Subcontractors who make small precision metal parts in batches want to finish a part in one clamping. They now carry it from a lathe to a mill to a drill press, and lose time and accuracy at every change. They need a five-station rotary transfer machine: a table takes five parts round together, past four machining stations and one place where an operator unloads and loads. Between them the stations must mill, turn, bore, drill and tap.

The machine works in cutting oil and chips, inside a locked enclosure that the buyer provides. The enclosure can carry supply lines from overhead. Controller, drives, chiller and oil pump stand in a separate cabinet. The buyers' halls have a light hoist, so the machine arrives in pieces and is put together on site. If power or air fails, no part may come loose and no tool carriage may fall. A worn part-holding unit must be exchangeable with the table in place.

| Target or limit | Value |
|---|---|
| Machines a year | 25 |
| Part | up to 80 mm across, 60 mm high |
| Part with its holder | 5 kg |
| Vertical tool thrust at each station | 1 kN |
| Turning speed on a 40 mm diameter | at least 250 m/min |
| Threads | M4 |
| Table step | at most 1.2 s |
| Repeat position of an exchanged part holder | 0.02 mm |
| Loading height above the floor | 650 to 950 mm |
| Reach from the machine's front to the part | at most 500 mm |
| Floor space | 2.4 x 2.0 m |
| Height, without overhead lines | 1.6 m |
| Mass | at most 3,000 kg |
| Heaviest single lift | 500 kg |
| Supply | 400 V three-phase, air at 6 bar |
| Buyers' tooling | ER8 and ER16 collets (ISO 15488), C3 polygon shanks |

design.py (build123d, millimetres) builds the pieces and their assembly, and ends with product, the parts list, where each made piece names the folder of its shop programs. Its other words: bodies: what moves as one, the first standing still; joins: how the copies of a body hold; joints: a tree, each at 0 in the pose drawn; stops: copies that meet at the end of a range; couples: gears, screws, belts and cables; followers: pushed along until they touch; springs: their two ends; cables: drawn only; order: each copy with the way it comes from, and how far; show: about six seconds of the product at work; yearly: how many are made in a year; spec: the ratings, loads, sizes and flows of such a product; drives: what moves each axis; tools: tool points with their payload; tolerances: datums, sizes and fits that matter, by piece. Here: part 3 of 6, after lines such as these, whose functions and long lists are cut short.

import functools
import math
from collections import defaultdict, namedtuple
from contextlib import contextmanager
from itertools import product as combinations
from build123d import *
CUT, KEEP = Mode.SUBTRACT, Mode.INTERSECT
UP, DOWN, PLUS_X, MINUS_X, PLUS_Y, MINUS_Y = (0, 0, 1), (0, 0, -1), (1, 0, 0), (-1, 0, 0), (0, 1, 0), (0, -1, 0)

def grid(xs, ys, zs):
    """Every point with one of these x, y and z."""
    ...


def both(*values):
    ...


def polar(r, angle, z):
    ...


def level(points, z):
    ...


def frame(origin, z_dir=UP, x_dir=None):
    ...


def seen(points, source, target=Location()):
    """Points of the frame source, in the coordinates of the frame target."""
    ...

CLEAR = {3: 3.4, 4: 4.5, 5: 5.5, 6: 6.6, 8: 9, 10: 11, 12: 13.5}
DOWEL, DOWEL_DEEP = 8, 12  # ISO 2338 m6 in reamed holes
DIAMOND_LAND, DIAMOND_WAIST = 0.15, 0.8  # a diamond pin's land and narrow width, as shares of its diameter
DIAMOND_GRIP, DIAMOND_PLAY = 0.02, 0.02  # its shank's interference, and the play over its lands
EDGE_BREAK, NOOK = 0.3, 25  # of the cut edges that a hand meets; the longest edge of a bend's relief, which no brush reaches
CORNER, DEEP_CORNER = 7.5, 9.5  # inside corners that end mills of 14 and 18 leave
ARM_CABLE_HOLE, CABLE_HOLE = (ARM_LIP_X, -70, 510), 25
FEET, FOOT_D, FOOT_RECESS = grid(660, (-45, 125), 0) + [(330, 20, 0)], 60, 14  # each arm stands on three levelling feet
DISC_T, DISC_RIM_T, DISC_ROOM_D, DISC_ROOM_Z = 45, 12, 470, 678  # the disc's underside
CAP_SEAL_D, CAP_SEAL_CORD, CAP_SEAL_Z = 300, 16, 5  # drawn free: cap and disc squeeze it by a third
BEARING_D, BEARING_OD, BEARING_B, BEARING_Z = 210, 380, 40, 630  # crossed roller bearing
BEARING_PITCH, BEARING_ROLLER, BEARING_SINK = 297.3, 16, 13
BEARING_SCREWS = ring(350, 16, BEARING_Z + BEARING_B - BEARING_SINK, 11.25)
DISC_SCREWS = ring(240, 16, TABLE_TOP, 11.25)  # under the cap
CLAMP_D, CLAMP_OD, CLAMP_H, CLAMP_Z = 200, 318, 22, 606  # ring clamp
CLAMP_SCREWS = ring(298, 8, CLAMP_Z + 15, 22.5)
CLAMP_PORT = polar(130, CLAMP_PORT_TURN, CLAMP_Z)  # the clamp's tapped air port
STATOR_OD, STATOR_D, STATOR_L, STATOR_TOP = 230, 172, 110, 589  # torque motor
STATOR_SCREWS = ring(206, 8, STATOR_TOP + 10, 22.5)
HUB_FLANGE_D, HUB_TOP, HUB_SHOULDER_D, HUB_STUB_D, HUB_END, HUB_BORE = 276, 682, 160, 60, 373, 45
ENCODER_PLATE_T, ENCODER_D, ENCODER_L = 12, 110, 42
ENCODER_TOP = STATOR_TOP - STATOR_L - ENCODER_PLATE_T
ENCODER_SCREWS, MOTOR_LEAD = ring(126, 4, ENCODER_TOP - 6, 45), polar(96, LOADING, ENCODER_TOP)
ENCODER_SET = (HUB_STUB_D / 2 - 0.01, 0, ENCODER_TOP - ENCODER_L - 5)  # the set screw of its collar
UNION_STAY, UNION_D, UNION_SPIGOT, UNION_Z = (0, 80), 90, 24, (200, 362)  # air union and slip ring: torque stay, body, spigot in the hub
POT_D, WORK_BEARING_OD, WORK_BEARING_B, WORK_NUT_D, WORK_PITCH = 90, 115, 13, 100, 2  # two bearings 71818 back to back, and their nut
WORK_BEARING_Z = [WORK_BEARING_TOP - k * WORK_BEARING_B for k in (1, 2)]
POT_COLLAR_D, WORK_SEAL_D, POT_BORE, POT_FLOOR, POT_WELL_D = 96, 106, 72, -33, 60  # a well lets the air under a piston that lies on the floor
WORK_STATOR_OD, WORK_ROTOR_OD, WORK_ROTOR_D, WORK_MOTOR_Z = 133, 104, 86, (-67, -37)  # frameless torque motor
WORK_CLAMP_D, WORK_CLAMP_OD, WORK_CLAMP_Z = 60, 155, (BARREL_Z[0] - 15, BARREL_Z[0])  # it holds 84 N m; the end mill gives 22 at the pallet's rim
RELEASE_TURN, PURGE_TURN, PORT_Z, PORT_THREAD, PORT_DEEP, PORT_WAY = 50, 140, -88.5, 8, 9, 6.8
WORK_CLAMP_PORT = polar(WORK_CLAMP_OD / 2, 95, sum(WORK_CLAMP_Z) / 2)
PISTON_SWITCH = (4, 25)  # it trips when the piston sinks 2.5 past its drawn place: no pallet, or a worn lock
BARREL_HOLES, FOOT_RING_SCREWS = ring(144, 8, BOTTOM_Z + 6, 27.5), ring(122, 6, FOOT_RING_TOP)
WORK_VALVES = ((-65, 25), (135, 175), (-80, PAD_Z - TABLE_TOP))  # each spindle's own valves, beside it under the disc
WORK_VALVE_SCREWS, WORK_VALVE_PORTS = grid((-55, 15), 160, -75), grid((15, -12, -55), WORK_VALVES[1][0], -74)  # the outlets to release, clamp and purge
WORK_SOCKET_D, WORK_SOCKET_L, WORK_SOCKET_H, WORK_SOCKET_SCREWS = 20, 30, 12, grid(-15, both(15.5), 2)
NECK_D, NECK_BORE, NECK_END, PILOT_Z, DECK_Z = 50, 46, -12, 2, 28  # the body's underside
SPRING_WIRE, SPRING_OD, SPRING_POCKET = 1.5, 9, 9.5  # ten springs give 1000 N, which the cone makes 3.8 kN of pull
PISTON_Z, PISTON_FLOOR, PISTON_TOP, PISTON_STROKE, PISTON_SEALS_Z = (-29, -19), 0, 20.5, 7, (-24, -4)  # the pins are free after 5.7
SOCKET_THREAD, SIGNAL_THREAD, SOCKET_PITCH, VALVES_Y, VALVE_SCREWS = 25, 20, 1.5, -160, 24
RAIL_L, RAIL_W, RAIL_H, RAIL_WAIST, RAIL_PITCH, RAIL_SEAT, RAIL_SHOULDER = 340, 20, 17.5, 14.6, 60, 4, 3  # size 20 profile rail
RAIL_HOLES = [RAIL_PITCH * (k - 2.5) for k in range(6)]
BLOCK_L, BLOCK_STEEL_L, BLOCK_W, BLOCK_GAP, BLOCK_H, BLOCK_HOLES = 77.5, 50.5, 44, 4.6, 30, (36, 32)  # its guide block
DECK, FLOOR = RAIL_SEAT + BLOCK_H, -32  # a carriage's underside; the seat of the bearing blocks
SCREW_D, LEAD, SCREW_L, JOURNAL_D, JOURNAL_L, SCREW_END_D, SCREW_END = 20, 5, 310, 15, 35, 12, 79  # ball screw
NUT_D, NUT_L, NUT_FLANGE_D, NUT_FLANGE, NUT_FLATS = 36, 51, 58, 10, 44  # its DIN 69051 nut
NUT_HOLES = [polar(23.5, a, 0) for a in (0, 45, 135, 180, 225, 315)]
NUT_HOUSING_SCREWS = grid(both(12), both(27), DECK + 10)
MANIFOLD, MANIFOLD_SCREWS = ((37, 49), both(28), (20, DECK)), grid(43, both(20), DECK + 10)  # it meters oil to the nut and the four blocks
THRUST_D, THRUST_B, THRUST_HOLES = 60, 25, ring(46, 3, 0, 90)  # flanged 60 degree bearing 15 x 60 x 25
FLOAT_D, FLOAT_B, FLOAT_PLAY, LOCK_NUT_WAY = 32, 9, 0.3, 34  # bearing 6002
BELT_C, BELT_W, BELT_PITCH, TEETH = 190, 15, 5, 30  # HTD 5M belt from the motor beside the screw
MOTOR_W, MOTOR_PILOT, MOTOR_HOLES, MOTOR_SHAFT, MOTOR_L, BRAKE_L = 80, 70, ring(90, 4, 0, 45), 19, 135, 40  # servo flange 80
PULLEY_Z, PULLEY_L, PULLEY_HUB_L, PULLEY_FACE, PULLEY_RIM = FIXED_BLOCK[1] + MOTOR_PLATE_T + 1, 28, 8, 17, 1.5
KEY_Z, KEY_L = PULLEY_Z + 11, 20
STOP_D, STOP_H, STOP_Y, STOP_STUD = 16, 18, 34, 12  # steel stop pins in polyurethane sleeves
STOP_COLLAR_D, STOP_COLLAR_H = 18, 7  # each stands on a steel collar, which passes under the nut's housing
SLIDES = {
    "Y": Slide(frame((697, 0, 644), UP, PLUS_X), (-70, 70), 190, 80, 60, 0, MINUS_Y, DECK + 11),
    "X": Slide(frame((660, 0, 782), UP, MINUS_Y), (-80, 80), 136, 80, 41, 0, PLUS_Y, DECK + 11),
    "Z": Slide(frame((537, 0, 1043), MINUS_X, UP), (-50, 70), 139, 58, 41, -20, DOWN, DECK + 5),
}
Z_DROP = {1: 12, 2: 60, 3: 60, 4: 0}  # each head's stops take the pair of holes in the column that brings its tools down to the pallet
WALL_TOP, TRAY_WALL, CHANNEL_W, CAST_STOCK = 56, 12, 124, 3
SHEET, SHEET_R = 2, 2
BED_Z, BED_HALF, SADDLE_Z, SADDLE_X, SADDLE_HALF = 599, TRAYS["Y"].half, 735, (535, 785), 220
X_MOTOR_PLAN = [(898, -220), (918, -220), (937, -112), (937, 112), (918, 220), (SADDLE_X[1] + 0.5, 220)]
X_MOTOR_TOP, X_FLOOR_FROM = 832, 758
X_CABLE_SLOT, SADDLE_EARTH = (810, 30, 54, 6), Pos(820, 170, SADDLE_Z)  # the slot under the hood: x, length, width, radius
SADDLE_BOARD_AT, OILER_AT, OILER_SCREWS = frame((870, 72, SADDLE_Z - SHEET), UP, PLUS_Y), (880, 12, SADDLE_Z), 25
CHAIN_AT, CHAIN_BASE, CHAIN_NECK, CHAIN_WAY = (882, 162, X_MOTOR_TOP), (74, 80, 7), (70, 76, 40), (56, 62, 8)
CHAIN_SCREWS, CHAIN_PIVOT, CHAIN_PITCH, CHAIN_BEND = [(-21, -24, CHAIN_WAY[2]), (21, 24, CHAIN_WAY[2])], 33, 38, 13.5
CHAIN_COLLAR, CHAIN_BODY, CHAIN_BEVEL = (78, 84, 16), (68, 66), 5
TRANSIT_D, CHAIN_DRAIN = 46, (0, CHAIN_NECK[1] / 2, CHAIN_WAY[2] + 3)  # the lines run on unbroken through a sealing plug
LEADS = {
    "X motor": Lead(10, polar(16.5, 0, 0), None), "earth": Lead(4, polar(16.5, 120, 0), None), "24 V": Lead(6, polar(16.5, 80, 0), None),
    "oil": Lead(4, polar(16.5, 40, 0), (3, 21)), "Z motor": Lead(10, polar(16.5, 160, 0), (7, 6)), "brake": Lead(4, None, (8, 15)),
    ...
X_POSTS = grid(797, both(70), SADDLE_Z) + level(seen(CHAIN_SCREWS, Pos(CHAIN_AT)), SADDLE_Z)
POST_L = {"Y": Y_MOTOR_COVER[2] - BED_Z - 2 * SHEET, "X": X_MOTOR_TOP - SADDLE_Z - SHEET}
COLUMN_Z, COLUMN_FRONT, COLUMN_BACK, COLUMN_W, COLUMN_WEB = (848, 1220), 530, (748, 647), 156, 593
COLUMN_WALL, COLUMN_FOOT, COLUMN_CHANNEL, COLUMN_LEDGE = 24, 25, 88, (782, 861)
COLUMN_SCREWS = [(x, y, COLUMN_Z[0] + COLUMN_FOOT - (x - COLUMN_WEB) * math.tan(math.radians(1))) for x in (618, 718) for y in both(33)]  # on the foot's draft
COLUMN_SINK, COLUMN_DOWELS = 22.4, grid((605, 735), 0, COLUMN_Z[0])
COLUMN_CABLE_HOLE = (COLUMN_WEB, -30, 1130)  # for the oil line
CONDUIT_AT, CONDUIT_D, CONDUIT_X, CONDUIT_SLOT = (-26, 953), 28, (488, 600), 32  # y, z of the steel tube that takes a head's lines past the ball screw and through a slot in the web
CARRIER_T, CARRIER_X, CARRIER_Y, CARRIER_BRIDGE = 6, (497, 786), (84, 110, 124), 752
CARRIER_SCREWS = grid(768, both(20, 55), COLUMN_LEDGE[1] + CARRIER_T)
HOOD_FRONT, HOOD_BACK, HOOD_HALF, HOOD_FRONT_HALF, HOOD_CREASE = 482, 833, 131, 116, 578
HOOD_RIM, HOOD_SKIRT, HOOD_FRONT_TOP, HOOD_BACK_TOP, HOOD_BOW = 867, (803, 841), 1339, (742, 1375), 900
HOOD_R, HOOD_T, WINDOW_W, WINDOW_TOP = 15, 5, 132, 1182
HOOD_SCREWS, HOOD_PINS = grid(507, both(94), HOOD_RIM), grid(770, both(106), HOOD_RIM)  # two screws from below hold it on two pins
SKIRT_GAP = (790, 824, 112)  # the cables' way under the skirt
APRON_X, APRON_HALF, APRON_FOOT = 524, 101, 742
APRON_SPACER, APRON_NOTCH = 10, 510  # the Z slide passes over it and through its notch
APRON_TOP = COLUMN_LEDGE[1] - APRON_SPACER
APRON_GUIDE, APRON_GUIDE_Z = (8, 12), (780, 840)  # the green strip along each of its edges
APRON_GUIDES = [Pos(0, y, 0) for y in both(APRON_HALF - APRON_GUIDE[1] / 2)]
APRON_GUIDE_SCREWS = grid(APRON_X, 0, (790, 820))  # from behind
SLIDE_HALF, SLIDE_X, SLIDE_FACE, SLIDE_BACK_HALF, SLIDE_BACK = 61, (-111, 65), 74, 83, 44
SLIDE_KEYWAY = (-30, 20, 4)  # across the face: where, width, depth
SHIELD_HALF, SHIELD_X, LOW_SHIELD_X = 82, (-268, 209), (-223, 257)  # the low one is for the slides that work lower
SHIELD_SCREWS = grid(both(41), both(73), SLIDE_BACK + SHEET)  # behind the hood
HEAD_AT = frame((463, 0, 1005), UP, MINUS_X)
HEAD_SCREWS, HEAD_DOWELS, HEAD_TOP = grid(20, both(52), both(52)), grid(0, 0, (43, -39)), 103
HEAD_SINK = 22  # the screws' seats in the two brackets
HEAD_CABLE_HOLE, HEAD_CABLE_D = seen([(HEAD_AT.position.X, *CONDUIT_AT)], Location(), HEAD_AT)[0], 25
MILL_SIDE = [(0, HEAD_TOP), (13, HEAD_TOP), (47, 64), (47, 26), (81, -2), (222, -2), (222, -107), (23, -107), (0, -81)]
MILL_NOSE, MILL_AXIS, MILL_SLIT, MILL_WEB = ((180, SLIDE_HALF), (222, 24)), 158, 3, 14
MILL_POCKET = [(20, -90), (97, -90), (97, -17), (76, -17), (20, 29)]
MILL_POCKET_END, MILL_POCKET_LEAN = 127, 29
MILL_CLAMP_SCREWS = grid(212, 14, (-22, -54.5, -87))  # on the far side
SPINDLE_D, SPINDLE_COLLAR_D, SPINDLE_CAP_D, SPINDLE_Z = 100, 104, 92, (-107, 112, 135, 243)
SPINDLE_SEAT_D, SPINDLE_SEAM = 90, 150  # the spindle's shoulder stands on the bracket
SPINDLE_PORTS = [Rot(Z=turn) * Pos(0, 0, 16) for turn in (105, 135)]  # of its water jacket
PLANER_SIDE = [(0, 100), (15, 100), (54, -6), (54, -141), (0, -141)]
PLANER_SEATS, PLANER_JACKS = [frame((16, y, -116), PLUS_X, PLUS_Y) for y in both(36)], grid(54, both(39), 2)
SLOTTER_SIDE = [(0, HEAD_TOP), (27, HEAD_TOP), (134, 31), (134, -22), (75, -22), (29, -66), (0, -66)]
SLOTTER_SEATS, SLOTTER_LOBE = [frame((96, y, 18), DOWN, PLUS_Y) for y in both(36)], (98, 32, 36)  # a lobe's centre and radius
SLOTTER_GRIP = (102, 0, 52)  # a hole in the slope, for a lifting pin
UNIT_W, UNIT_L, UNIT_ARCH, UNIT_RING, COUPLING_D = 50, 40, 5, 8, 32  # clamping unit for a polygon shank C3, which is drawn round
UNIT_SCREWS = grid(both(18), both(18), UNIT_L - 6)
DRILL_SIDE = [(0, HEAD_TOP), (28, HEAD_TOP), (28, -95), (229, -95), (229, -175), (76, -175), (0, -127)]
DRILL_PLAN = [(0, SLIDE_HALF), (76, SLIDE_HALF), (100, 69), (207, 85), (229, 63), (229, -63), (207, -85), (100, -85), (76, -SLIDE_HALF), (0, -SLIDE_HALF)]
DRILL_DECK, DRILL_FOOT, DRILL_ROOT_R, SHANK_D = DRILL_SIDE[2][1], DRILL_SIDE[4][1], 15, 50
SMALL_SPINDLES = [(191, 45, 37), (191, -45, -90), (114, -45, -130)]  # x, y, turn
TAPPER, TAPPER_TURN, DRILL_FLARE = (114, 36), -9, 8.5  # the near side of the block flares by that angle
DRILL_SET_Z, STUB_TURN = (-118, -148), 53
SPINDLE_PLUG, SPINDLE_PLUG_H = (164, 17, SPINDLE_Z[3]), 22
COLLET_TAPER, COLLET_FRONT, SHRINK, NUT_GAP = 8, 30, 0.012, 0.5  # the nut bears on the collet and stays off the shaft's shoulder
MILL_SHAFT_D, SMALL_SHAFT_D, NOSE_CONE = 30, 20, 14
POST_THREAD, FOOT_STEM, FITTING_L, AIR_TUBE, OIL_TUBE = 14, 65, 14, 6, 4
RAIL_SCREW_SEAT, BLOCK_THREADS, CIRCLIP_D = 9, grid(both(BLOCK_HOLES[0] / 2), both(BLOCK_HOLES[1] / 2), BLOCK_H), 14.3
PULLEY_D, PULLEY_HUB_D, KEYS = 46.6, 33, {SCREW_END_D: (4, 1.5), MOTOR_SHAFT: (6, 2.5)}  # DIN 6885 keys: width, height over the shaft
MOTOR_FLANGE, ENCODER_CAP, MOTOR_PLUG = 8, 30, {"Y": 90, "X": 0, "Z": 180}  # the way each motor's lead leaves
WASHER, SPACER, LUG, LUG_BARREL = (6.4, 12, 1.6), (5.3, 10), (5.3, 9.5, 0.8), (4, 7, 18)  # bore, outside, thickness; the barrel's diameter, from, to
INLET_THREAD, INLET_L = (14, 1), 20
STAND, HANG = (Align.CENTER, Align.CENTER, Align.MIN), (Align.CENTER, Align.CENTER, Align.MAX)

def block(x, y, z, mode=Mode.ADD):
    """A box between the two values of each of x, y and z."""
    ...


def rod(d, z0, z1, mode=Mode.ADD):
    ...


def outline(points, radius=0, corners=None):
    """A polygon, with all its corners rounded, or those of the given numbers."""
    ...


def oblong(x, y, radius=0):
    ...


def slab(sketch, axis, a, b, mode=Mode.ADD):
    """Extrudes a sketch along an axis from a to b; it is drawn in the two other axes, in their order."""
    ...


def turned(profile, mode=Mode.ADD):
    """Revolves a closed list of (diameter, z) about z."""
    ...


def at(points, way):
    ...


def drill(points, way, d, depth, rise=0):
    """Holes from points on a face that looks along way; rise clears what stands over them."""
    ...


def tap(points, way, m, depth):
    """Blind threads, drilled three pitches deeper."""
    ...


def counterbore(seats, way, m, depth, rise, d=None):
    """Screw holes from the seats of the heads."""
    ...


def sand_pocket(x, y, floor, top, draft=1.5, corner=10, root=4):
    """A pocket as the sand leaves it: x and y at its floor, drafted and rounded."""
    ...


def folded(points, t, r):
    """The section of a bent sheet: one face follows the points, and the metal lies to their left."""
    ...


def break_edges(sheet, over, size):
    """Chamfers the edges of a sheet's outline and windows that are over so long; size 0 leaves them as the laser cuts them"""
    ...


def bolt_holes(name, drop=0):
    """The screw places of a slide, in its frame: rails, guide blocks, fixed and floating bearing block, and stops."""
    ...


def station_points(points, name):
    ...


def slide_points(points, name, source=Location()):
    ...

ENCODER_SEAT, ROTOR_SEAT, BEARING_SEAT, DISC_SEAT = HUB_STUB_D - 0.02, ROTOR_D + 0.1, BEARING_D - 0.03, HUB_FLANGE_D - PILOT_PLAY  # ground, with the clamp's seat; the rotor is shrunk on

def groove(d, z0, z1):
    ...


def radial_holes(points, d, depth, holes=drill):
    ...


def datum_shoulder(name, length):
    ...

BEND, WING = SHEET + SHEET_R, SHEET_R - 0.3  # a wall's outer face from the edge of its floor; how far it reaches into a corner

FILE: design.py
def make_x_motor_roof(edge=EDGE_BREAK):
    x, length, width, radius = X_CABLE_SLOT
    with BuildPart() as roof:
        slab(outline([(X_MOTOR_PLAN[-1][0], -SADDLE_HALF), *X_MOTOR_PLAN[1:]], BEND, [1, 2, 3, 4]), "Z", X_MOTOR_TOP - SHEET, X_MOTOR_TOP)
        slab(oblong((x - length / 2, x + length / 2), both(width / 2), radius), "Z", SADDLE_Z, X_MOTOR_TOP, CUT)
        drill(level(X_POSTS, X_MOTOR_TOP), UP, CLEAR[5], SHEET)
        drill([CHAIN_AT], UP, TRANSIT_D + 2, SHEET)
        break_edges(roof, SHEET, edge)
    return roof.part


def make_chain_flange():
    with BuildPart() as part:
        for length, width, height in (CHAIN_BASE, CHAIN_NECK):
            Box(length, width, height, align=STAND)
        slab(oblong(both(CHAIN_WAY[0] / 2), both(CHAIN_WAY[1] / 2), CORNER), "Z", CHAIN_WAY[2], CHAIN_NECK[2], CUT)
        rod(TRANSIT_D, 0, CHAIN_WAY[2], CUT)
        drill([CHAIN_DRAIN], PLUS_Y, 5.5, (CHAIN_NECK[1] - CHAIN_WAY[1]) / 2)
        drill(CHAIN_SCREWS, UP, CLEAR[5], CHAIN_WAY[2])
        drill([(CHAIN_NECK[0] / 2, 0, CHAIN_PIVOT)], PLUS_X, 6, CHAIN_NECK[0])
    return part.part


# ======== Column and hood ========
def column_casting(stock):
    """The column as it leaves the sand, lying on its front: a channel that is open to the back and the top"""
    (foot, top), (end, ledge), front = COLUMN_Z, COLUMN_LEDGE, COLUMN_FRONT - stock
    lean, half = (end - front) * math.tan(math.radians(1)), COLUMN_W / 2
    side = [(front, foot - stock / 2 - lean), (end, foot - stock / 2), (end, ledge + stock), (COLUMN_BACK[0] - 4, ledge + stock + 1), (COLUMN_BACK[1], top + stock), (front, top + stock + lean / 2)]
    with BuildPart() as column:
        slab(outline(side, 3, [3]), "Y", -half, half)
        slab(outline([(front, -half), (end, lean - half), (end, half - lean), (front, half)]), "Z", foot - 10, top + 10, KEEP)
        add(frame((0, 0, 0), PLUS_X, UP) * sand_pocket((foot + COLUMN_FOOT, top + 30), both(half - COLUMN_WALL), COLUMN_WEB, end, draft=1), mode=CUT)
    return column.part


def conduit_slot():
    (y, z), (down, up) = CONDUIT_AT, SLIDES["Z"].travel
    with BuildSketch() as sketch:
        with Locations((y, z + (down - Z_DROP[1] + up) / 2)):
            SlotCenterToCenter(up - down + Z_DROP[1], CONDUIT_SLOT, rotation=90)
    return sketch.sketch


def make_column():
    s, (rails, _, fixed, floating, _) = SLIDES["Z"], bolt_holes("Z")
    stops = [p for drop in sorted(set(Z_DROP.values())) for p in bolt_holes("Z", drop)[-1]]
    axis = s.at.position
    seat, floor = axis.X - RAIL_SEAT, axis.X - FLOOR
    with BuildPart() as column:
        add(column_casting(CAST_STOCK))
        block((COLUMN_FRONT, 900), both(100), COLUMN_Z, KEEP)
        block((COLUMN_FRONT, seat), both(s.gauge + RAIL_W / 2 + 0.05), COLUMN_Z, CUT)
        block((COLUMN_FRONT, floor), both(COLUMN_CHANNEL / 2), COLUMN_Z, CUT)
        block((COLUMN_FRONT, floor), both(100), (axis.Z + s.rail_x + RAIL_L / 2, COLUMN_Z[1]), CUT)
        block((CARRIER_BRIDGE - 2, 900), both(100), (COLUMN_LEDGE[1], COLUMN_Z[1]), CUT)
        tap(station_points(rails, "Z"), MINUS_X, 5, 13)
        tap(station_points(level(fixed, FLOOR), "Z"), MINUS_X, 10, 15)
        tap(station_points(level(floating + stops, FLOOR), "Z"), MINUS_X, 8, 15)
        drill([COLUMN_CABLE_HOLE], PLUS_X, CABLE_HOLE, COLUMN_WEB - floor, 4)
        slab(conduit_slot(), "X", floor, COLUMN_WEB + 5, CUT)
        with Locations(*COLUMN_SCREWS):  # countersunk, as no mill reaches into the channel
            CounterSinkHole(CLEAR[10] / 2, COLUMN_SINK / 2, COLUMN_FOOT, counter_sink_angle=90)
        drill(COLUMN_DOWELS, DOWN, DOWEL, DOWEL_DEEP + 3)
        drill(level(CARRIER_SCREWS, COLUMN_LEDGE[1]), UP, 5, COLUMN_LEDGE[1] - COLUMN_Z[0])
    return column.part


def make_hood_carrier():
    (front, back), (inner, tip, root) = CARRIER_X, CARRIER_Y
    half = [(CARRIER_BRIDGE, inner), (front, inner), (front, tip), (back, root)]
    with BuildPart() as carrier:
        slab(outline(half + [(x, -y) for x, y in reversed(half)], 4), "Z", COLUMN_LEDGE[1], HOOD_RIM)
        drill(CARRIER_SCREWS + HOOD_SCREWS, UP, CLEAR[5], CARRIER_T)
        drill(HOOD_PINS, UP, 6, CARRIER_T)
    return carrier.part


@functools.cache
def hood_body(wall=0):
    """The hood as one solid; with a wall, the room inside it."""
    (skirt_x, skirt_z), (top_x, top_z) = HOOD_SKIRT, HOOD_BACK_TOP
    bow = ((HOOD_BACK - top_x) ** 2 + (top_z - HOOD_BOW) ** 2) / (2 * (HOOD_BACK - top_x))
    slope, low = (top_z - HOOD_FRONT_TOP) / (top_x - HOOD_FRONT), skirt_z - 50
    half = [(HOOD_FRONT + wall, HOOD_FRONT_HALF - wall), (HOOD_CREASE, HOOD_HALF - wall), (HOOD_BACK + 50, HOOD_HALF - wall)]
    with BuildPart() as body:
        with BuildSketch(Plane.XZ):
            with Locations((HOOD_BACK - bow, HOOD_BOW)):
                Circle(bow - wall)
            add(oblong((400, HOOD_BACK - wall), (low, HOOD_BOW)))
            add(outline([(400, low), (900, low), *[(x, top_z - wall + slope * (x - top_x)) for x in (900, 400)]]), mode=KEEP)
        extrude(amount=HOOD_HALF + 10, both=True)
        slab(outline(half + [(x, -y) for x, y in reversed(half)], 200 - wall, [1, 4]), "Z", low, 1500, KEEP)
        smooth = lambda e: abs(e.center().X - HOOD_CREASE) < 30 and e.bounding_box().size.Z > 100 or abs(e.center().Z - HOOD_BOW) < 1
        fillet([e for e in body.edges() if e.center().Z > low + 20 and not smooth(e)], HOOD_R - wall)
        under = [(400, 700), (900, 700), (900, skirt_z + wall), (skirt_x + wall, skirt_z + wall), (skirt_x + wall, HOOD_RIM + wall), (400, HOOD_RIM + wall)]
        slab(outline(under, 3 + wall, [4]), "Y", -200, 200, CUT)
    return body.part


def hood_opening():
    (gap_from, gap_to, gap_half), inner = SKIRT_GAP, CARRIER_Y[0]
    half = [(HOOD_FRONT + HOOD_T + 1, inner), (gap_from, inner), (gap_from, gap_half), (gap_to, gap_half)]
    return outline(half + [(x, -y) for x, y in reversed(half)], CORNER)


def hood_window():
    return oblong(both(WINDOW_W / 2), (HOOD_RIM - 10, WINDOW_TOP), 4.5)


def make_hood():
    with BuildPart() as hood:
        add(hood_body())
        add(hood_body(HOOD_T), mode=CUT)
        slab(hood_opening(), "Z", HOOD_SKIRT[1], HOOD_RIM + 2 * HOOD_T, CUT)
        slab(hood_window(), "X", HOOD_FRONT, HOOD_FRONT + 2 * HOOD_T, CUT)
        drill(HOOD_SCREWS, DOWN, 6, HOOD_T)
        drill(HOOD_PINS, DOWN, 6.5, HOOD_T)
    return hood.part


def make_apron():
    with BuildPart() as apron:
        slab(folded([(APRON_X, APRON_FOOT), (APRON_X, APRON_TOP), (CARRIER_X[0], APRON_TOP)], SHEET, SHEET_R), "Y", -APRON_HALF, APRON_HALF)
        slab(oblong((HOOD_FRONT, APRON_NOTCH), both(CARRIER_Y[0]), 3), "Z", APRON_TOP - SHEET, APRON_TOP, CUT)
        drill(level(HOOD_SCREWS, APRON_TOP), UP, CLEAR[5], SHEET)
        for place in APRON_GUIDES:
            drill(seen(APRON_GUIDE_SCREWS, place), PLUS_X, CLEAR[3], SHEET)
    return apron.part


def make_apron_guide():
    (thick, width), face = APRON_GUIDE, APRON_X - SHEET
    with BuildPart() as guide:
        block((face - thick, face), both(width / 2), APRON_GUIDE_Z)
        drill([(face, y, z) for _, y, z in APRON_GUIDE_SCREWS], PLUS_X, 3, thick)
    return guide.part


def make_z_slide():
    key_x, key_w, key_deep = SLIDE_KEYWAY
    with BuildPart() as slide:
        block(SLIDE_X, both(SLIDE_BACK_HALF), (DECK, SLIDE_BACK))
        datum_shoulder("Z", SLIDE_X)
        block(SLIDE_X, both(SLIDE_HALF), (SLIDE_BACK, SLIDE_FACE))
        block((key_x - key_w / 2, key_x + key_w / 2), both(SLIDE_HALF), (SLIDE_FACE - key_deep, SLIDE_FACE), CUT)
        counterbore(bolt_holes("Z")[1], UP, 5, 5, 40)
        counterbore(NUT_HOUSING_SCREWS, UP, 6, 10, 40)
        counterbore(MANIFOLD_SCREWS, UP, 5, 10, 40)
        drill(level(SHIELD_SCREWS, SLIDE_BACK), UP, 4, SLIDE_BACK - DECK)
        tap(level(slide_points(HEAD_SCREWS, "Z", HEAD_AT), SLIDE_FACE), UP, 8, 18)
        drill(slide_points(HEAD_DOWELS, "Z", HEAD_AT), UP, DOWEL, DOWEL_DEEP)
        drill(slide_points([HEAD_CABLE_HOLE], "Z", HEAD_AT), UP, HEAD_CABLE_D, SLIDE_FACE - DECK)
        drill(slide_points([(CONDUIT_X[0], *CONDUIT_AT)], "Z"), DOWN, CONDUIT_D + 0.1, 0, SLIDE_FACE)
        tap([(SLIDE_X[1], 0, SLIDE_FACE - 7)], PLUS_X, 8, 12)  # for a lifting eye
    return slide.part


def z_shield(length):
    with BuildPart() as shield:
        slab(oblong(length, both(SHIELD_HALF), 3), "Z", SLIDE_BACK, SLIDE_BACK + SHEET)
        block((SLIDE_X[0] - 0.5, SLIDE_X[1] + 0.5), both(SLIDE_HALF + 0.5), (SLIDE_BACK, SLIDE_FACE), CUT)
        drill(SHIELD_SCREWS, UP, CLEAR[4], SHEET)
    return shield.part


def make_z_shield():
    return z_shield(SHIELD_X)


def make_low_z_shield():
    return z_shield(LOW_SHIELD_X)


def make_conduit():
    return make_sleeve(HEAD_CABLE_D, CONDUIT_D, *CONDUIT_X)


# ======== Heads ========
def head_holes(sink=None, rise=120, screws=HEAD_SCREWS, dowels=DOWEL_DEEP + 3):
    """The four screws and two dowels that every head shares."""
    counterbore(screws, PLUS_X, 8, HEAD_SCREWS[0][0], rise, sink)
    drill(HEAD_DOWELS, MINUS_X, DOWEL, dowels)


def pocket_lean(side):
    """The slanted end of the milling bracket's side pocket: a frame on its floor, with z out of the pocket."""
    lean = math.radians(MILL_POCKET_LEAN)
    corner = (MILL_POCKET_END - (SLIDE_HALF - MILL_WEB / 2) * math.tan(lean), side * MILL_WEB / 2, 0)
    return frame(corner, (math.sin(lean), side * math.cos(lean), 0), (math.cos(lean), -side * math.sin(lean), 0))


def lean_outline(side):
    return oblong((-36, 0), sorted(-side * z for z in (MILL_POCKET[1][1], MILL_POCKET[2][1])), DEEP_CORNER)


def make_milling_bracket():
    (x0, y0), (x1, y1) = MILL_NOSE
    with BuildPart() as bracket:
        slab(outline(MILL_SIDE, 10, [3, 4]), "Y", -SLIDE_HALF, SLIDE_HALF)
        slab(outline([(0, y0), (x0, y0), (x1, y1), (x1, -y1), (x0, -y0), (0, -y0)]), "Z", -120, 120, KEEP)
        for side in (-1, 1):
            slab(outline(MILL_POCKET, DEEP_CORNER), "Y", side * MILL_WEB / 2, side * SLIDE_HALF, CUT)
            extrude(pocket_lean(side) * lean_outline(side), amount=90, dir=Plane(pocket_lean(side)).z_dir, mode=CUT)
        drill([(MILL_AXIS, 0, 0)], UP, SPINDLE_SEAT_D, 120)
        block((MILL_AXIS, x1), both(MILL_SLIT / 2), (-120, 0), CUT)
        counterbore(MILL_CLAMP_SCREWS, PLUS_Y, 8, MILL_CLAMP_SCREWS[0][1], 40)
        tap([(x, 0, z) for x, _, z in MILL_CLAMP_SCREWS], PLUS_Y, 8, 19)
        head_holes(HEAD_SINK, 30, [p for p in HEAD_SCREWS if p[2] > 0])
        drill([p for p in HEAD_SCREWS if p[2] < 0], PLUS_X, CLEAR[8], HEAD_SCREWS[0][0])
        drill([HEAD_CABLE_HOLE], MINUS_X, HEAD_CABLE_D, HEAD_SCREWS[0][0])
    return bracket.part


def unit_outline(play=0, reach=0):
    """A clamping unit's section; its arch faces +y. With play and reach, its seat, open toward -y."""
    half = UNIT_W / 2 + play
    with BuildSketch() as sketch:
        with BuildLine():
            Polyline((half, half - 2), (half, -half - reach), (-half, -half - reach), (-half, half - 2))
            ThreePointArc((-half, half - 2), (0, half - 2 + UNIT_ARCH), (half, half - 2))
        make_face()
        fillet(sketch.vertices(), CORNER - 0.5 + play)
    return sketch.sketch


def make_planing_plate():
    with BuildPart() as plate:
        slab(outline(PLANER_SIDE), "Y", -SLIDE_HALF, SLIDE_HALF)
        for seat in PLANER_SEATS:
            extrude(seat * unit_outline(0.5, 15), amount=UNIT_L, dir=PLUS_X, mode=CUT)
            extrude(seat * oblong(sorted((0, seat.position.Y)), (-UNIT_W, UNIT_W / 2 - 1)), amount=UNIT_L, dir=PLUS_X, mode=CUT)
            drill(seen(level(UNIT_SCREWS, 0), seat), PLUS_X, 5, 20)
        head_holes(dowels=PLANER_SIDE[2][0])
        drill(PLANER_JACKS, PLUS_X, 8, PLANER_JACKS[0][0])  # M8 for jacking screws
    return plate.part


def make_slotting_block():
    lobe_x, lobe_y, lobe_r = SLOTTER_LOBE
    with BuildPart() as wedge:
        slab(outline(SLOTTER_SIDE, 10, [4]), "Y", -SLIDE_HALF, SLIDE_HALF)
        with BuildSketch(Plane.XY.offset(-120)) as plan:
            add(oblong((0, lobe_x), both(lobe_y + lobe_r)))
            with Locations(*grid(lobe_x, both(lobe_y), 0)):
                Circle(lobe_r)
            fillet([v for v in plan.vertices() if abs(v.Y) < 1], DEEP_CORNER)
        extrude(amount=240, mode=KEEP)
        for seat in SLOTTER_SEATS:
            x, y, z = seat.position
            out = math.copysign(1, y)
            slab(oblong((x - UNIT_W / 2 - 0.5, 160), sorted((y - out * (UNIT_W / 2 + 0.5), out * 90)), CORNER), "Z", z, -70, CUT)
            tap(seen(level(UNIT_SCREWS, 0), seat), DOWN, 5, 13)
        head_holes(screws=[p for p in HEAD_SCREWS if p[2] > 0])
        drill([SLOTTER_GRIP], PLUS_X, DOWEL, 20, 10)
        counterbore([p for p in HEAD_SCREWS if p[2] < 0], PLUS_X, 8, HEAD_SCREWS[0][0], 45)
    return wedge.part


def set_screw_ways():
    """The drilling head's set screws: the point where each bears on its spindle's shank, and its way out."""
    ways = [((x, y), 90 + DRILL_FLARE if y > 0 else -90) for x, y, *_ in SMALL_SPINDLES + [TAPPER]]
    return [(Vector(x, y, z) + Vector(polar(SHANK_D / 2, turn, 0)), polar(1, turn, 0)) for (x, y), turn in ways for z in DRILL_SET_Z]


def make_drilling_bracket():
    with BuildPart() as bracket:
        slab(outline(DRILL_SIDE, DRILL_ROOT_R, [2]), "Y", -90, 90)
        slab(outline(DRILL_PLAN, 10, [1, 8]), "Z", -200, 120, KEEP)
        drill([(x, y, DRILL_DECK) for x, y, *_ in SMALL_SPINDLES + [TAPPER]], UP, SHANK_D, DRILL_DECK - DRILL_FOOT)
        for tip, way in set_screw_ways():
            drill([tip], way, 8, 3, 25)
        head_holes(HEAD_SINK, 10)
        drill([HEAD_CABLE_HOLE], MINUS_X, HEAD_CABLE_D, 30)
    return bracket.part


# ======== Standard parts ========
CAP_HEAD = {3: 5.5, 4: 7, 5: 8.5, 6: 10, 8: 13, 10: 16, 12: 18}  # ISO 4762; the head is as high as the thread is thick
BUTTON_HEAD = {4: (7.6, 2.2), 5: (9.5, 2.75), 6: (10.5, 3.3), 8: (14, 4.4)}  # ISO 7380
CAP_KEY, SMALL_KEY = {3: 2.5, 4: 3, 5: 4, 6: 5, 8: 6, 10: 8, 12: 10}, {3: 2, 4: 2.5, 5: 3, 6: 4, 8: 5, 10: 6}


def hexagon(flats, z0, z1, mode=Mode.ADD):
    with BuildSketch() as sketch:
        RegularPolygon(flats / 2, 6, major_radius=False)
    slab(sketch.sketch, "Z", z0, z1, mode)


def shank(m, length):
    return [(0, -length), (m - 1.2, -length), (m, 0.6 - length)]


def make_sleeve(d, od, z0, z1):
    with BuildPart() as part:
        turned([(d, z0), (od, z0), (od, z1), (d, z1)])
    return part.part


def make_cap_screw(m, length):
    with BuildPart() as screw:
        turned([*shank(m, length), (m, 0), (CAP_HEAD[m], 0), (CAP_HEAD[m], 0.9 * m), (CAP_HEAD[m] - 0.2 * m, m), (0, m)])
        hexagon(CAP_KEY[m], 0.45 * m, m, CUT)
    return screw.part


def make_button_screw(m, length):
    d, h = BUTTON_HEAD[m]
    with BuildPart() as screw:
        with BuildSketch(Plane.XZ):
            with BuildLine():
                Polyline((0.2 * d, h), (0, h), *[(x / 2, z) for x, z in shank(m, length)], (m / 2, 0), (d / 2, 0), (d / 2, 0.15 * h))
                RadiusArc((0.2 * d, h), (d / 2, 0.15 * h), 0.6 * d)
            make_face()
        revolve(axis=Axis.Z)
        hexagon(SMALL_KEY[m], 0.4 * h, h, CUT)
    return screw.part


def make_countersunk_screw(m, length):
    with BuildPart() as screw:
        turned([*shank(m, length), (m, -0.62 * m), (2.24 * m, 0), (0, 0)])
        hexagon(SMALL_KEY[m], -0.44 * m, 0, CUT)
    return screw.part


def make_set_screw(m, length):
    with BuildPart() as screw:
        turned([*shank(m, length), (m, 0), (0, 0)])
        hexagon(m / 2, -m / 2, 0, CUT)
    return screw.part


def make_dowel(d, length):
    with BuildPart() as pin:
        rod(d, 0, length)
        chamfer(pin.edges().filter_by(GeomType.CIRCLE), d / 10)
    return pin.part


def make_diamond_pin(d, length, deep):
    """Round where it is pressed in; above, it bears on two lands only, so that its distance from the round dowel may scatter"""
    relief = [(DIAMOND_LAND, 1), (DIAMOND_WAIST, 0), (DIAMOND_LAND, -1), (2, -1), (2, 1)]
    with BuildPart() as pin:
        add(make_dowel(d + DIAMOND_GRIP, length))
        add(make_sleeve(d - DIAMOND_PLAY, 2 * d, deep, length), mode=CUT)
        for r in both(d / 2):
            slab(outline([(r * x, r * y) for x, y in relief]), "Z", deep, length, CUT)
    return pin.part


def make_hexagon_nut(m, flats, height):
    with BuildPart() as nut:
        hexagon(flats, 0, height)
        rod(m, 0, height, CUT)
    return nut.part


def make_flange_nut():
    with BuildPart() as nut:
        rod(11.8, 0, 1)
        hexagon(8, 1, 5)
        rod(5, 0, 5, CUT)
    return nut.part


def make_weld_stud(m, length):
    with BuildPart() as stud:
        turned([*shank(m, length), (m, -2), (m - 1, -2), (m - 1, -1), (m + 1.3, -1), (m + 1.3, 0), (0, 0)])
    return stud.part


def make_clinch_stud(m, length):
    with BuildPart() as stud:
        turned([(0, 0), (m, 0), (m, length - 0.6), (m - 1.2, length), (0, length)])
    return stud.part


def make_post(length):
    with BuildPart() as post:
        hexagon(8, 0, length)
        drill([(0, 0, length)], UP, 5, POST_THREAD)
        drill([(0, 0, 0)], DOWN, 5, POST_THREAD)
    return post.part


def make_grommet():
    with BuildPart() as grommet:
        turned([(19, -2), (31, -2), (31, 0), (CABLE_HOLE, 0), (CABLE_HOLE, SHEET), (31, SHEET), (31, SHEET + 2), (19, SHEET + 2)])
    return grommet.part


def make_roof_transit():
    _, length, width, radius = X_CABLE_SLOT
    with BuildPart() as transit:
        slab(oblong(both(length / 2 + 2), both(width / 2 + 2), radius + 2), "Z", -SHEET - 6, 2)
        block(both(length), both(width), (-SHEET, 0), CUT)
        slab(oblong(both(length / 2), both(width / 2), radius), "Z", -SHEET, 0)
        for lead in filter(lambda lead: lead.roof, LEADS.values()):
            drill([(*lead.roof, 2)], UP, lead.d, SHEET + 8)
    return transit.part


def make_chain_transit():  # drawn free: its bore squeezes it
    top = CHAIN_WAY[2]
    with BuildPart() as transit:
        turned([(0, 0), (TRANSIT_D - 1, 0), (TRANSIT_D + 0.4, 1), (TRANSIT_D + 0.4, top), (TRANSIT_D + 5, top), (TRANSIT_D + 5, top + 10), (0, top + 10)])
        for lead in filter(lambda lead: lead.chain, LEADS.values()):
            drill([lead.chain], DOWN, lead.d, top + 10)
    return transit.part


def make_conduit_bush():
    end, bore = CONDUIT_X[1], CONDUIT_D - 0.4
    with BuildPart() as bush:
        turned([(bore, end - 5), (CONDUIT_D + 2, end - 5), (CONDUIT_D + 2, end + 4), (HEAD_CABLE_D + 3, end + 4), (HEAD_CABLE_D, end + 1.5), (HEAD_CABLE_D, end), (bore, end)])
    return bush.part


def make_cable_bush():  # drawn free: its bore squeezes it
    with BuildPart() as bush:
        turned([(19, -15), (CABLE_HOLE - 1, -15), (CABLE_HOLE + 0.4, -14), (CABLE_HOLE + 0.4, 0), (31, 0), (31, 3), (19, 3)])
    return bush.part


def make_levelling_foot():
    with BuildPart() as foot:
        turned([(0, 0), (FOOT_D, 0), (FOOT_D, 7), (30, 10), (20, 10), (20, FOOT_STEM), (0, FOOT_STEM)])
        hexagon(13, FOOT_STEM, FOOT_STEM + 12)
    return foot.part


def make_air_fitting(tube):
    with BuildPart() as fitting:
        turned([(4.2, -6), (PORT_THREAD, -6), (PORT_THREAD, 0), (10, 0), (10, FITTING_L), (tube + 0.2, FITTING_L), (tube + 0.2, 3), (4.2, 3)])
    return fitting.part


def make_inlet(tube):
    with BuildPart() as union:
        rod(INLET_THREAD[0], -INLET_L, 0)
        hexagon(17, 0, 4)
        rod(12.8, 4, 15)
        drill([(0, 0, 15)], UP, tube + 0.2, 15)
        drill([(0, 0, -INLET_L)], DOWN, tube + 0.2, 15)
        rod(4.2, -INLET_L, 0, CUT)
    return union.part


def make_earth_lug():
    (bore, d, t), (barrel, start, end) = LUG, LUG_BARREL
    with BuildPart() as lug:
        rod(d, 0, t)
        block((0, start + 1), both(1.7), (0, t))
        with at([(start, 0, barrel / 2 + 0.1)], PLUS_X):
            Cylinder(barrel / 2, end - start, align=STAND)
        rod(bore, 0, t, CUT)
    return lug.part


def make_socket(thread_d, size):
    """Size is that of the thread for its plug's nut."""
    with BuildPart() as socket:
        rod(thread_d, -10, 0)
        hexagon(thread_d + 3, 0, 4)
        rod(size, 4, 22)
        rod(size - 3, 8, 22, CUT)
        block((size / 2 - 3, size / 2 - 0.5), both(1.5), (8, 22))  # its key
    return socket.part


def make_valve_terminal():
    with BuildPart() as valves:
        block(both(VALVE_SCREWS + 7), both(30), (0, 10))
        with Locations(*grid([0, *both(12)], 0, 10)):
            Box(11, 60, 35, align=STAND)
        drill(grid(both(VALVE_SCREWS), 0, 10), UP, CLEAR[5], 10)
    return valves.part


def make_oil_distributor():
    with BuildPart() as distributor:
        block(both(OILER_SCREWS + 7), both(8), (0, 20))
        with Locations(*grid((-15, 0, 15), 0, 20)):
            Cylinder(5, 14, align=STAND)
        drill(grid(both(OILER_SCREWS), 0, 0), DOWN, 5, 10)
    return distributor.part


def make_oil_manifold():
    with BuildPart() as manifold:
        block(*MANIFOLD)
        drill(level(MANIFOLD_SCREWS, DECK), UP, 5, DECK - MANIFOLD[2][0])
    return manifold.part


# ======== Bought parts of the table and the chucks
def make_table_bearing_outer():
    p, h, c = BEARING_PITCH + 0.5, 0.707 * BEARING_ROLLER, BEARING_Z + BEARING_B / 2
    z0, z1 = BEARING_Z, BEARING_Z + BEARING_B
    with BuildPart() as outer:
        turned([(p, z0), (BEARING_OD - 4, z0), (BEARING_OD, z0 + 2), (BEARING_OD, z1 - 2), (BEARING_OD - 4, z1), (p, z1), (p, c + h), (p + 2 * h, c), (p, c - h)])
        counterbore(BEARING_SCREWS, UP, 12, BEARING_B, BEARING_SINK)
    return outer.part


def make_table_bearing_inner():
    p, h, c = BEARING_PITCH - 0.5, 0.707 * BEARING_ROLLER, BEARING_Z + BEARING_B / 2
    z0, z1 = BEARING_Z, BEARING_Z + BEARING_B
    with BuildPart() as inner:
        turned([(BEARING_D + 4, z0), (p, z0), (p, c - h), (p + 2 * h, c), (p, c + h), (p, z1), (BEARING_D + 4, z1), (BEARING_D, z1 - 2), (BEARING_D, z0 + 2)])
        drill(level(DISC_SCREWS, z1), UP, 12, BEARING_B)
    return inner.part


def make_v_ring():  # its lip is drawn free, and is bent up 1 by the bearing's face
    d, z = DISC_SEAT, BEARING_Z + BEARING_B
    with BuildPart() as seal:
        turned([(d, z + 3), (d + 10, z + 3), (d + 30, z - 1), (d + 32, z), (d + 12, z + 5), (d + 16, DISC_ROOM_Z), (d, DISC_ROOM_Z)])
    return seal.part


def make_cap_seal():
    with BuildPart() as seal:
        Torus(CAP_SEAL_D / 2, CAP_SEAL_CORD / 2)
    return seal.part

def make_table_stator():
    with BuildPart() as stator:
        add(make_sleeve(STATOR_D, STATOR_OD, STATOR_TOP - STATOR_L, STATOR_TOP))
        drill(level(STATOR_SCREWS, STATOR_TOP), UP, 6, 15)
        drill(level(STATOR_SCREWS, STATOR_TOP - STATOR_L), DOWN, 6, 15)
    return stator.part


def make_ring_clamp():
    with BuildPart() as clamp:
        add(make_sleeve(CLAMP_D + 0.1, CLAMP_OD, CLAMP_Z, CLAMP_Z + CLAMP_H))
        counterbore(CLAMP_SCREWS, UP, 6, CLAMP_H, CLAMP_H)
        drill([CLAMP_PORT], DOWN, PORT_THREAD, PORT_DEEP)
    return clamp.part


def make_table_encoder():
    with BuildPart() as case:
        add(make_sleeve(HUB_STUB_D + 12.4, ENCODER_D, ENCODER_TOP - ENCODER_L, ENCODER_TOP))
        add(make_sleeve(ENCODER_D, 138, ENCODER_TOP - 6, ENCODER_TOP))
        drill(ENCODER_SCREWS, DOWN, CLEAR[5], 6)
    return case.part


def make_table_encoder_shaft():
    with BuildPart() as shaft:
        add(make_sleeve(HUB_STUB_D, HUB_STUB_D + 12, ENCODER_TOP - ENCODER_L - 1, ENCODER_TOP - 1))
        add(make_sleeve(HUB_STUB_D, HUB_STUB_D + 24, ENCODER_TOP - ENCODER_L - 9, ENCODER_TOP - ENCODER_L - 1))
        drill([ENCODER_SET], PLUS_X, 5, 1, 13)
    return shaft.part


def make_air_union():
    z = ENCODER_TOP - POST_L["Y"]
    with BuildPart() as body:
        add(make_sleeve(HUB_BORE + 0.2, UNION_D, *UNION_Z))
        block(both(10), (UNION_D / 2 - 4, UNION_D / 2), (UNION_Z[1], z))
        block(both(10), (UNION_D / 2 - 4, UNION_STAY[1] + 10), (z - 2, z))
        drill([(*UNION_STAY, z)], UP, CLEAR[5], 2)
    return body.part


def make_air_union_shaft():
    """Its leads and tubes come fitted, out of the spigot's end."""
    with BuildPart() as shaft:
        rod(HUB_BORE, UNION_Z[0], UNION_Z[1] + 1)
        rod(HUB_STUB_D - 4, UNION_Z[1] + 1, HUB_END)
        rod(HUB_BORE - 0.04, HUB_END, HUB_END + UNION_SPIGOT)
    return shaft.part


def make_o_ring(bore):
    with BuildPart() as seal:
        Torus((bore + 3) / 2, 3 / 2)
    return seal.part


def make_work_bearing(outer):
    pitch, b = (POT_D + WORK_BEARING_OD) / 2 + 0.1 * outer, WORK_BEARING_B
    face = WORK_BEARING_OD if outer else POT_D
    with BuildPart() as race:
        turned([(face, 0), (pitch, 0), (pitch, b / 2 - 3), (pitch + 5, b / 2), (pitch, b / 2 + 3), (pitch, b), (face, b)])
    return race.part


def make_work_nut():
    with BuildPart() as nut:
        add(make_sleeve(POT_D, WORK_NUT_D, WORK_MOTOR_Z[1] + 1, WORK_BEARING_Z[1]))
        with Locations((0, 0, WORK_MOTOR_Z[1])), PolarLocations(WORK_NUT_D / 2, 4):
            Box(4, 6, 12, align=STAND, mode=CUT)
    return nut.part


def make_work_seal():  # its lip is drawn free, 0.3 into the shaft's collar
    with BuildPart() as seal:
        turned([(WORK_SEAL_D, 0), (WORK_SEAL_D, 4), (WORK_SEAL_D - 3, 4), (WORK_SEAL_D - 3, 1.5), (POT_COLLAR_D - 0.2, 4), (POT_COLLAR_D - 0.6, 3), (WORK_SEAL_D - 5, 0)])
    return seal.part


def make_chuck_spring():
    return make_sleeve(SPRING_OD - 2 * SPRING_WIRE, SPRING_OD, 0, DECK_Z - PISTON_Z[1])


def make_work_clamp():
    foot, top = WORK_CLAMP_Z
    with BuildPart() as clamp:
        add(make_sleeve(WORK_CLAMP_D + 0.1, WORK_CLAMP_OD, foot, top))
        drill(level(BARREL_HOLES, top), UP, CLEAR[5], top - foot)
        radial_holes([WORK_CLAMP_PORT], PORT_THREAD, PORT_DEEP)
    return clamp.part


def make_piston_switch():
    d, length = PISTON_SWITCH
    with BuildPart() as switch:
        rod(d, -length, 0)
    return switch.part


def make_work_valves():
    with BuildPart() as valves:
        block(*WORK_VALVES)
        chamfer(valves.edges().filter_by(Axis.Z), 2)
        counterbore(WORK_VALVE_SCREWS, DOWN, 5, 40, 5)
        with at(WORK_VALVE_PORTS, MINUS_Y):
            Cylinder(5, 2, align=STAND)
    return valves.part


WORK_SOCKET_AXIS = frame((0, 0, WORK_SOCKET_H), PLUS_X)


def make_work_socket():
    x, y, t = WORK_SOCKET_SCREWS[1]
    with BuildPart() as socket:
        block((x - 9, x + 9), both(y + 4.5), (0, t))
        block((x - 9, x + 9), both(6), (0, WORK_SOCKET_H))
        with Locations(WORK_SOCKET_AXIS):
            rod(WORK_SOCKET_D, -WORK_SOCKET_L, 0)
        drill(WORK_SOCKET_SCREWS, UP, CLEAR[4], t)
    return socket.part


def make_work_plug():
    d = WORK_SOCKET_D
    with BuildPart() as plug:
        turned([(0, 0), (d + 1, 0), (d + 1, 12), (d - 2, 12), (d - 2, WORK_SOCKET_L - 4), (d - 8, WORK_SOCKET_L), (0, WORK_SOCKET_L)])
    return plug.part


# ======== Bought parts of every slide
def rail_section(play=0):
    w, n, h = RAIL_W / 2 + play, RAIL_WAIST / 2 + play, RAIL_H
    half = [(w, -play), (w, 0.45 * h), (n, 0.58 * h), (n, 0.68 * h), (w, 0.8 * h), (w, h + play)]
    return outline(half + [(-y, z) for y, z in reversed(half)])


def make_rail():
    with BuildPart() as rail:
        slab(rail_section(), "X", -RAIL_L / 2, RAIL_L / 2)
        drill(grid(RAIL_HOLES, 0, RAIL_SCREW_SEAT), UP, 6, RAIL_H)
        drill(grid(RAIL_HOLES, 0, RAIL_SCREW_SEAT), UP, 9.5, 0, RAIL_H)
    return rail.part


def make_guide_block():
    with BuildPart() as guide_block:
        block(both(BLOCK_STEEL_L / 2), both(BLOCK_W / 2), (BLOCK_GAP, BLOCK_H))
        block(both(BLOCK_L / 2), both(BLOCK_W / 2 - 0.7), (BLOCK_GAP, BLOCK_H - 1.3))
        slab(rail_section(0.05), "X", -BLOCK_L, BLOCK_L, CUT)
        drill(BLOCK_THREADS, UP, 5, 6)
    return guide_block.part


def make_ball_screw():
    """Along z from the shoulder at its fixed bearing."""
    groove, end, seat = -SCREW_L - FLOAT_B, -SCREW_L - FLOAT_B - 4, JOURNAL_D + 0.01  # k5 for the floating bearing
    with BuildPart() as screw:
        turned([(0, end), (JOURNAL_D - 1, end), (JOURNAL_D, end + 0.5), (JOURNAL_D, groove - 1.1), (CIRCLIP_D, groove - 1.1), (CIRCLIP_D, groove), (seat, groove),
                (seat, -SCREW_L), (SCREW_D, -SCREW_L), (SCREW_D, 0), (JOURNAL_D, 0), (JOURNAL_D, JOURNAL_L), (SCREW_END_D, JOURNAL_L),
                (SCREW_END_D, SCREW_END - 0.5), (SCREW_END_D - 1, SCREW_END), (0, SCREW_END)])
        add(make_key(), mode=CUT)
    return screw.part


def make_key():
    with BuildPart() as key:
        with BuildSketch(Plane.YZ.offset(SCREW_END_D / 2 - 2.5)):
            with Locations((0, KEY_Z)):
                SlotOverall(KEY_L, 4, rotation=90)
        extrude(amount=4)
    return key.part


def make_ball_nut():
    with BuildPart() as nut:
        rod(NUT_FLANGE_D, 0, NUT_FLANGE)
        block(both(NUT_FLANGE_D), both(NUT_FLATS / 2), (0, NUT_FLANGE), KEEP)
        rod(NUT_D - 0.02, NUT_FLANGE - NUT_L, 0)
        rod(SCREW_D, -NUT_L, NUT_L, CUT)
        drill(NUT_HOLES, DOWN, CLEAR[6], NUT_FLANGE)
    return nut.part


def make_thrust_bearing_outer():
    with BuildPart() as outer:
        turned([(28, 0), (THRUST_D - 1, 0), (THRUST_D, 0.5), (THRUST_D, THRUST_B - 0.5), (THRUST_D - 1, THRUST_B), (28, THRUST_B), (28, 18), (34, THRUST_B / 2), (28, 7)])
        drill(THRUST_HOLES, DOWN, CLEAR[6], THRUST_B)
    return outer.part


def make_thrust_bearing_inner():
    with BuildPart() as inner:
        turned([(JOURNAL_D, 0), (27.9, 0), (27.9, 7), (33.9, THRUST_B / 2), (27.9, 18), (27.9, THRUST_B), (JOURNAL_D, THRUST_B)])
    return inner.part


def make_lock_nut():
    with BuildPart() as nut:
        add(make_sleeve(JOURNAL_D, 25, THRUST_B, THRUST_B + 8))
        with Locations((0, 0, THRUST_B)), PolarLocations(25 / 2, 4):
            Box(4, 4, 8, align=STAND, mode=CUT)
    return nut.part


def make_circlip():
    with BuildPart() as clip:
        add(make_sleeve(CIRCLIP_D, 18.7, -1, 0))
        block((0, 10), both(0.75), (-1, 0), CUT)
    return clip.part


def make_stop():
    with BuildPart() as stop:
        turned([*shank(8, STOP_STUD), (8, 0), (STOP_COLLAR_D, 0), (STOP_COLLAR_D, STOP_COLLAR_H), (STOP_D, STOP_COLLAR_H), (STOP_D, STOP_H), (0, STOP_H)])
        hexagon(CAP_KEY[8], STOP_H - 5, STOP_H, CUT)
    return stop.part


def pulley_screws(bore):
    """Its two set screws, on the key and on the shaft: the tip and the way out of each."""
    z = PULLEY_HUB_L / 2
    return [((bore / 2 + KEYS[bore][1], 0, z), PLUS_X), ((0, bore / 2, z), PLUS_Y)]


def make_pulley(bore):
    z, (width, rise) = PULLEY_HUB_L + PULLEY_RIM, KEYS[bore]
    with BuildPart() as pulley:
        turned([(bore, 0), (PULLEY_HUB_D, 0), (PULLEY_HUB_D, PULLEY_HUB_L), (51, PULLEY_HUB_L), (51, z), (PULLEY_D, z),
                (PULLEY_D, z + PULLEY_FACE), (51, z + PULLEY_FACE), (51, PULLEY_L), (bore, PULLEY_L)])
        with BuildSketch(Plane.XY.offset(z)):
            with PolarLocations(PULLEY_D / 2 - 0.45, TEETH):
                Circle(1.65)
        extrude(amount=PULLEY_FACE, mode=CUT)
        block((0, bore / 2 + rise + 0.2), both(width / 2), (0, PULLEY_L), CUT)
        for tip, way in pulley_screws(bore):
            drill([tip], way, 5, 1, PULLEY_HUB_D)
    return pulley.part


def belt_point(s, h):
    """The point that lies s along the belt's pitch line, and h outside it."""
    r, wrap = TEETH * BELT_PITCH / (2 * math.pi), TEETH * BELT_PITCH / 2
    back, s = divmod(s, BELT_C + wrap)
    turn = max(0, s - BELT_C) / r
    x, y = min(s, BELT_C) + (r + h) * math.sin(turn), (r + h) * math.cos(turn)
    return (BELT_C - x, -y) if back % 2 else (x, y)


def make_belt():
    land, r = -0.57, TEETH * BELT_PITCH / (2 * math.pi)
    with BuildPart() as belt:
        with BuildSketch():
            with Locations((BELT_C / 2, 0)):
                SlotCenterToCenter(BELT_C, 2 * (r + 1.17))
            with BuildLine() as inside:
                for k in range(TEETH + 2 * BELT_C // BELT_PITCH):
                    s = (k + 0.5) * BELT_PITCH
                    ThreePointArc(belt_point(s - 1.5, land), belt_point(s, land - 1.94), belt_point(s + 1.5, land))
                    Line(belt_point(s + 1.5, land), belt_point(s + BELT_PITCH - 1.5, land))
            add(Face(inside.wire()), mode=CUT)
        extrude(amount=BELT_W / 2, both=True)
    return belt.part


def make_servo(length):
    """Its flange lies on z = 0, and the gland of its potted lead points along x."""
    with BuildPart() as case:
        slab(oblong(both(MOTOR_W / 2), both(MOTOR_W / 2), 3), "Z", ENCODER_CAP - length, 0)
        drill(level(MOTOR_HOLES, -MOTOR_FLANGE), DOWN, 24, 0, length)
        drill(MOTOR_HOLES, UP, 6, MOTOR_FLANGE)
        rod(MOTOR_PILOT - 0.02, 0, 3)
        rod(56, -length, ENCODER_CAP - length)
        with at([(0, 0, ENCODER_CAP / 2 - length)], PLUS_X):
            Cylinder(8, MOTOR_W / 2, align=STAND)
        drill([(0, 0, 3)], UP, MOTOR_SHAFT + 0.1, 63)
    return case.part


def make_servo_shaft():
    width, rise = KEYS[MOTOR_SHAFT]
    with BuildPart() as shaft:
        rod(MOTOR_SHAFT, -59.9, 40)
        block((0, MOTOR_SHAFT / 2 + rise), both(width / 2), (11, 36))
    return shaft.part


# ======== Cable chain, spindles and tools
def make_cable_chain():
    """The last three links of a closed two-axis chain that hangs from the enclosure, drawn as one from the pivot of the first, simplified."""
    (length, width, height), (neck_l, neck_w, neck_h) = CHAIN_COLLAR, CHAIN_NECK
    links = [Location()]
    for _ in range(2):
        links.append(links[-1] * Pos(0, 0, CHAIN_PITCH) * Rot(X=CHAIN_BEND))
    with BuildPart() as collar:
        Box(length, width, height)
        chamfer(collar.edges().filter_by(Axis.X).group_by(Axis.Z)[-1], CHAIN_BEVEL)
    with BuildPart() as chain:
        for link in links:
            add(link * collar.part)
            with Locations(link):
                Box(*CHAIN_BODY, CHAIN_PITCH + height / 2, align=STAND)
        with Locations(*[link * Pos(0, 0, CHAIN_PITCH) * Rot(Y=90) for link in links]):
            Cylinder(5, CHAIN_BODY[0] + 6)
        with Locations(*[link * Pos(0, 0, -4) for link in links]):
            Box(CHAIN_BODY[0] - 8, CHAIN_BODY[1] - 8, CHAIN_PITCH + height, align=STAND, mode=CUT)
        block(both(neck_l / 2 + 0.1), both(neck_w / 2 + 0.1), (-height, neck_h - CHAIN_PIVOT), CUT)
        drill([(length / 2, 0, 0)], PLUS_X, CLEAR[6], length)
    return chain.part


def make_milling_spindle():
    nose, collar, _, top = SPINDLE_Z
    with BuildPart() as body:
        turned([(30.1, nose), (SPINDLE_SEAT_D - 4, nose), (SPINDLE_SEAT_D, nose + 2), (SPINDLE_SEAT_D, MILL_SIDE[5][1]), (SPINDLE_D, MILL_SIDE[5][1]), (SPINDLE_D, collar),
                (SPINDLE_CAP_D, collar), (SPINDLE_CAP_D, top - 2), (SPINDLE_CAP_D - 4, top), (0, top), (0, 0), (30.1, 0)])
        groove(SPINDLE_CAP_D - 1.6, SPINDLE_SEAM - 0.5, SPINDLE_SEAM + 0.5)
        with Locations(*[port * Pos(SPINDLE_D / 2 - 2, 0, 0) * Rot(Y=90) for port in SPINDLE_PORTS]):
            Cylinder(6, 10, align=STAND)
    return body.part


def make_spindle_collar():
    _, z0, z1, _ = SPINDLE_Z
    with BuildPart() as collar:
        turned([(SPINDLE_CAP_D, z0), (SPINDLE_COLLAR_D, z0), (SPINDLE_COLLAR_D, z1 - 5), (SPINDLE_CAP_D + 4, z1), (SPINDLE_CAP_D, z1)])
    return collar.part


def make_spindle_plug():
    with BuildPart() as plug:
        turned([(0, 0), (18, 0), (18, 4), (22, 4), (22, SPINDLE_PLUG_H - 5), (14, SPINDLE_PLUG_H), (0, SPINDLE_PLUG_H)])
    return plug.part


def collet_d(er, z):
    """A collet's diameter at z from its face."""
    return er.d - 2 * abs(z - er.front) * math.tan(math.radians(COLLET_TAPER if z > er.front else COLLET_FRONT))


def make_spindle_shaft(d, top, nose, tip, tool, er):
    mouth, shoulder, end, floor = nose + er.mouth, nose + er.nut + NUT_GAP, er.length + 1, tip + tool[1] + 1
    seat = [(collet_d(er, z), nose + z) for z in (er.mouth, end)]
    room = [(size, max(floor, nose + end + 1)) for size in (seat[1][0], 0)]
    with BuildPart() as shaft:
        turned([(0, top - 0.1), (d, top - 0.1), (d, shoulder), (er.thread, shoulder), (er.thread, mouth), *seat, *room])
    return shaft.part


def make_collet(er, tool):
    """A solid collet that is shrunk onto its tool"""
    bore = tool[0] - SHRINK
    with BuildPart() as collet:
        turned([(bore, er.length), (bore, 0), *[(collet_d(er, z), z) for z in (0, er.front, er.length)]])
    return collet.part


def make_collet_nut(er, d):
    cone, room = min(NOSE_CONE, er.nut), er.mouth - NUT_GAP
    with BuildPart() as nut:
        turned([(collet_d(er, 0), 0), (er.nose, 0), (d, cone), *[(d, er.nut)] * (er.nut > cone), (er.thread, er.nut), (er.thread, room), (er.d, er.front)])
        block(both(d), both(0.4 * d), (0, er.nut), KEEP)  # flats for the spanner
    return nut.part


def make_tool(d, length, point):  # without its flutes
    with BuildPart() as tool:
        turned([(0, 0), (d, point), (d, length), (0, length)] if point else [(0, 0), (d, 0), (d, length), (0, length)])
    return tool.part
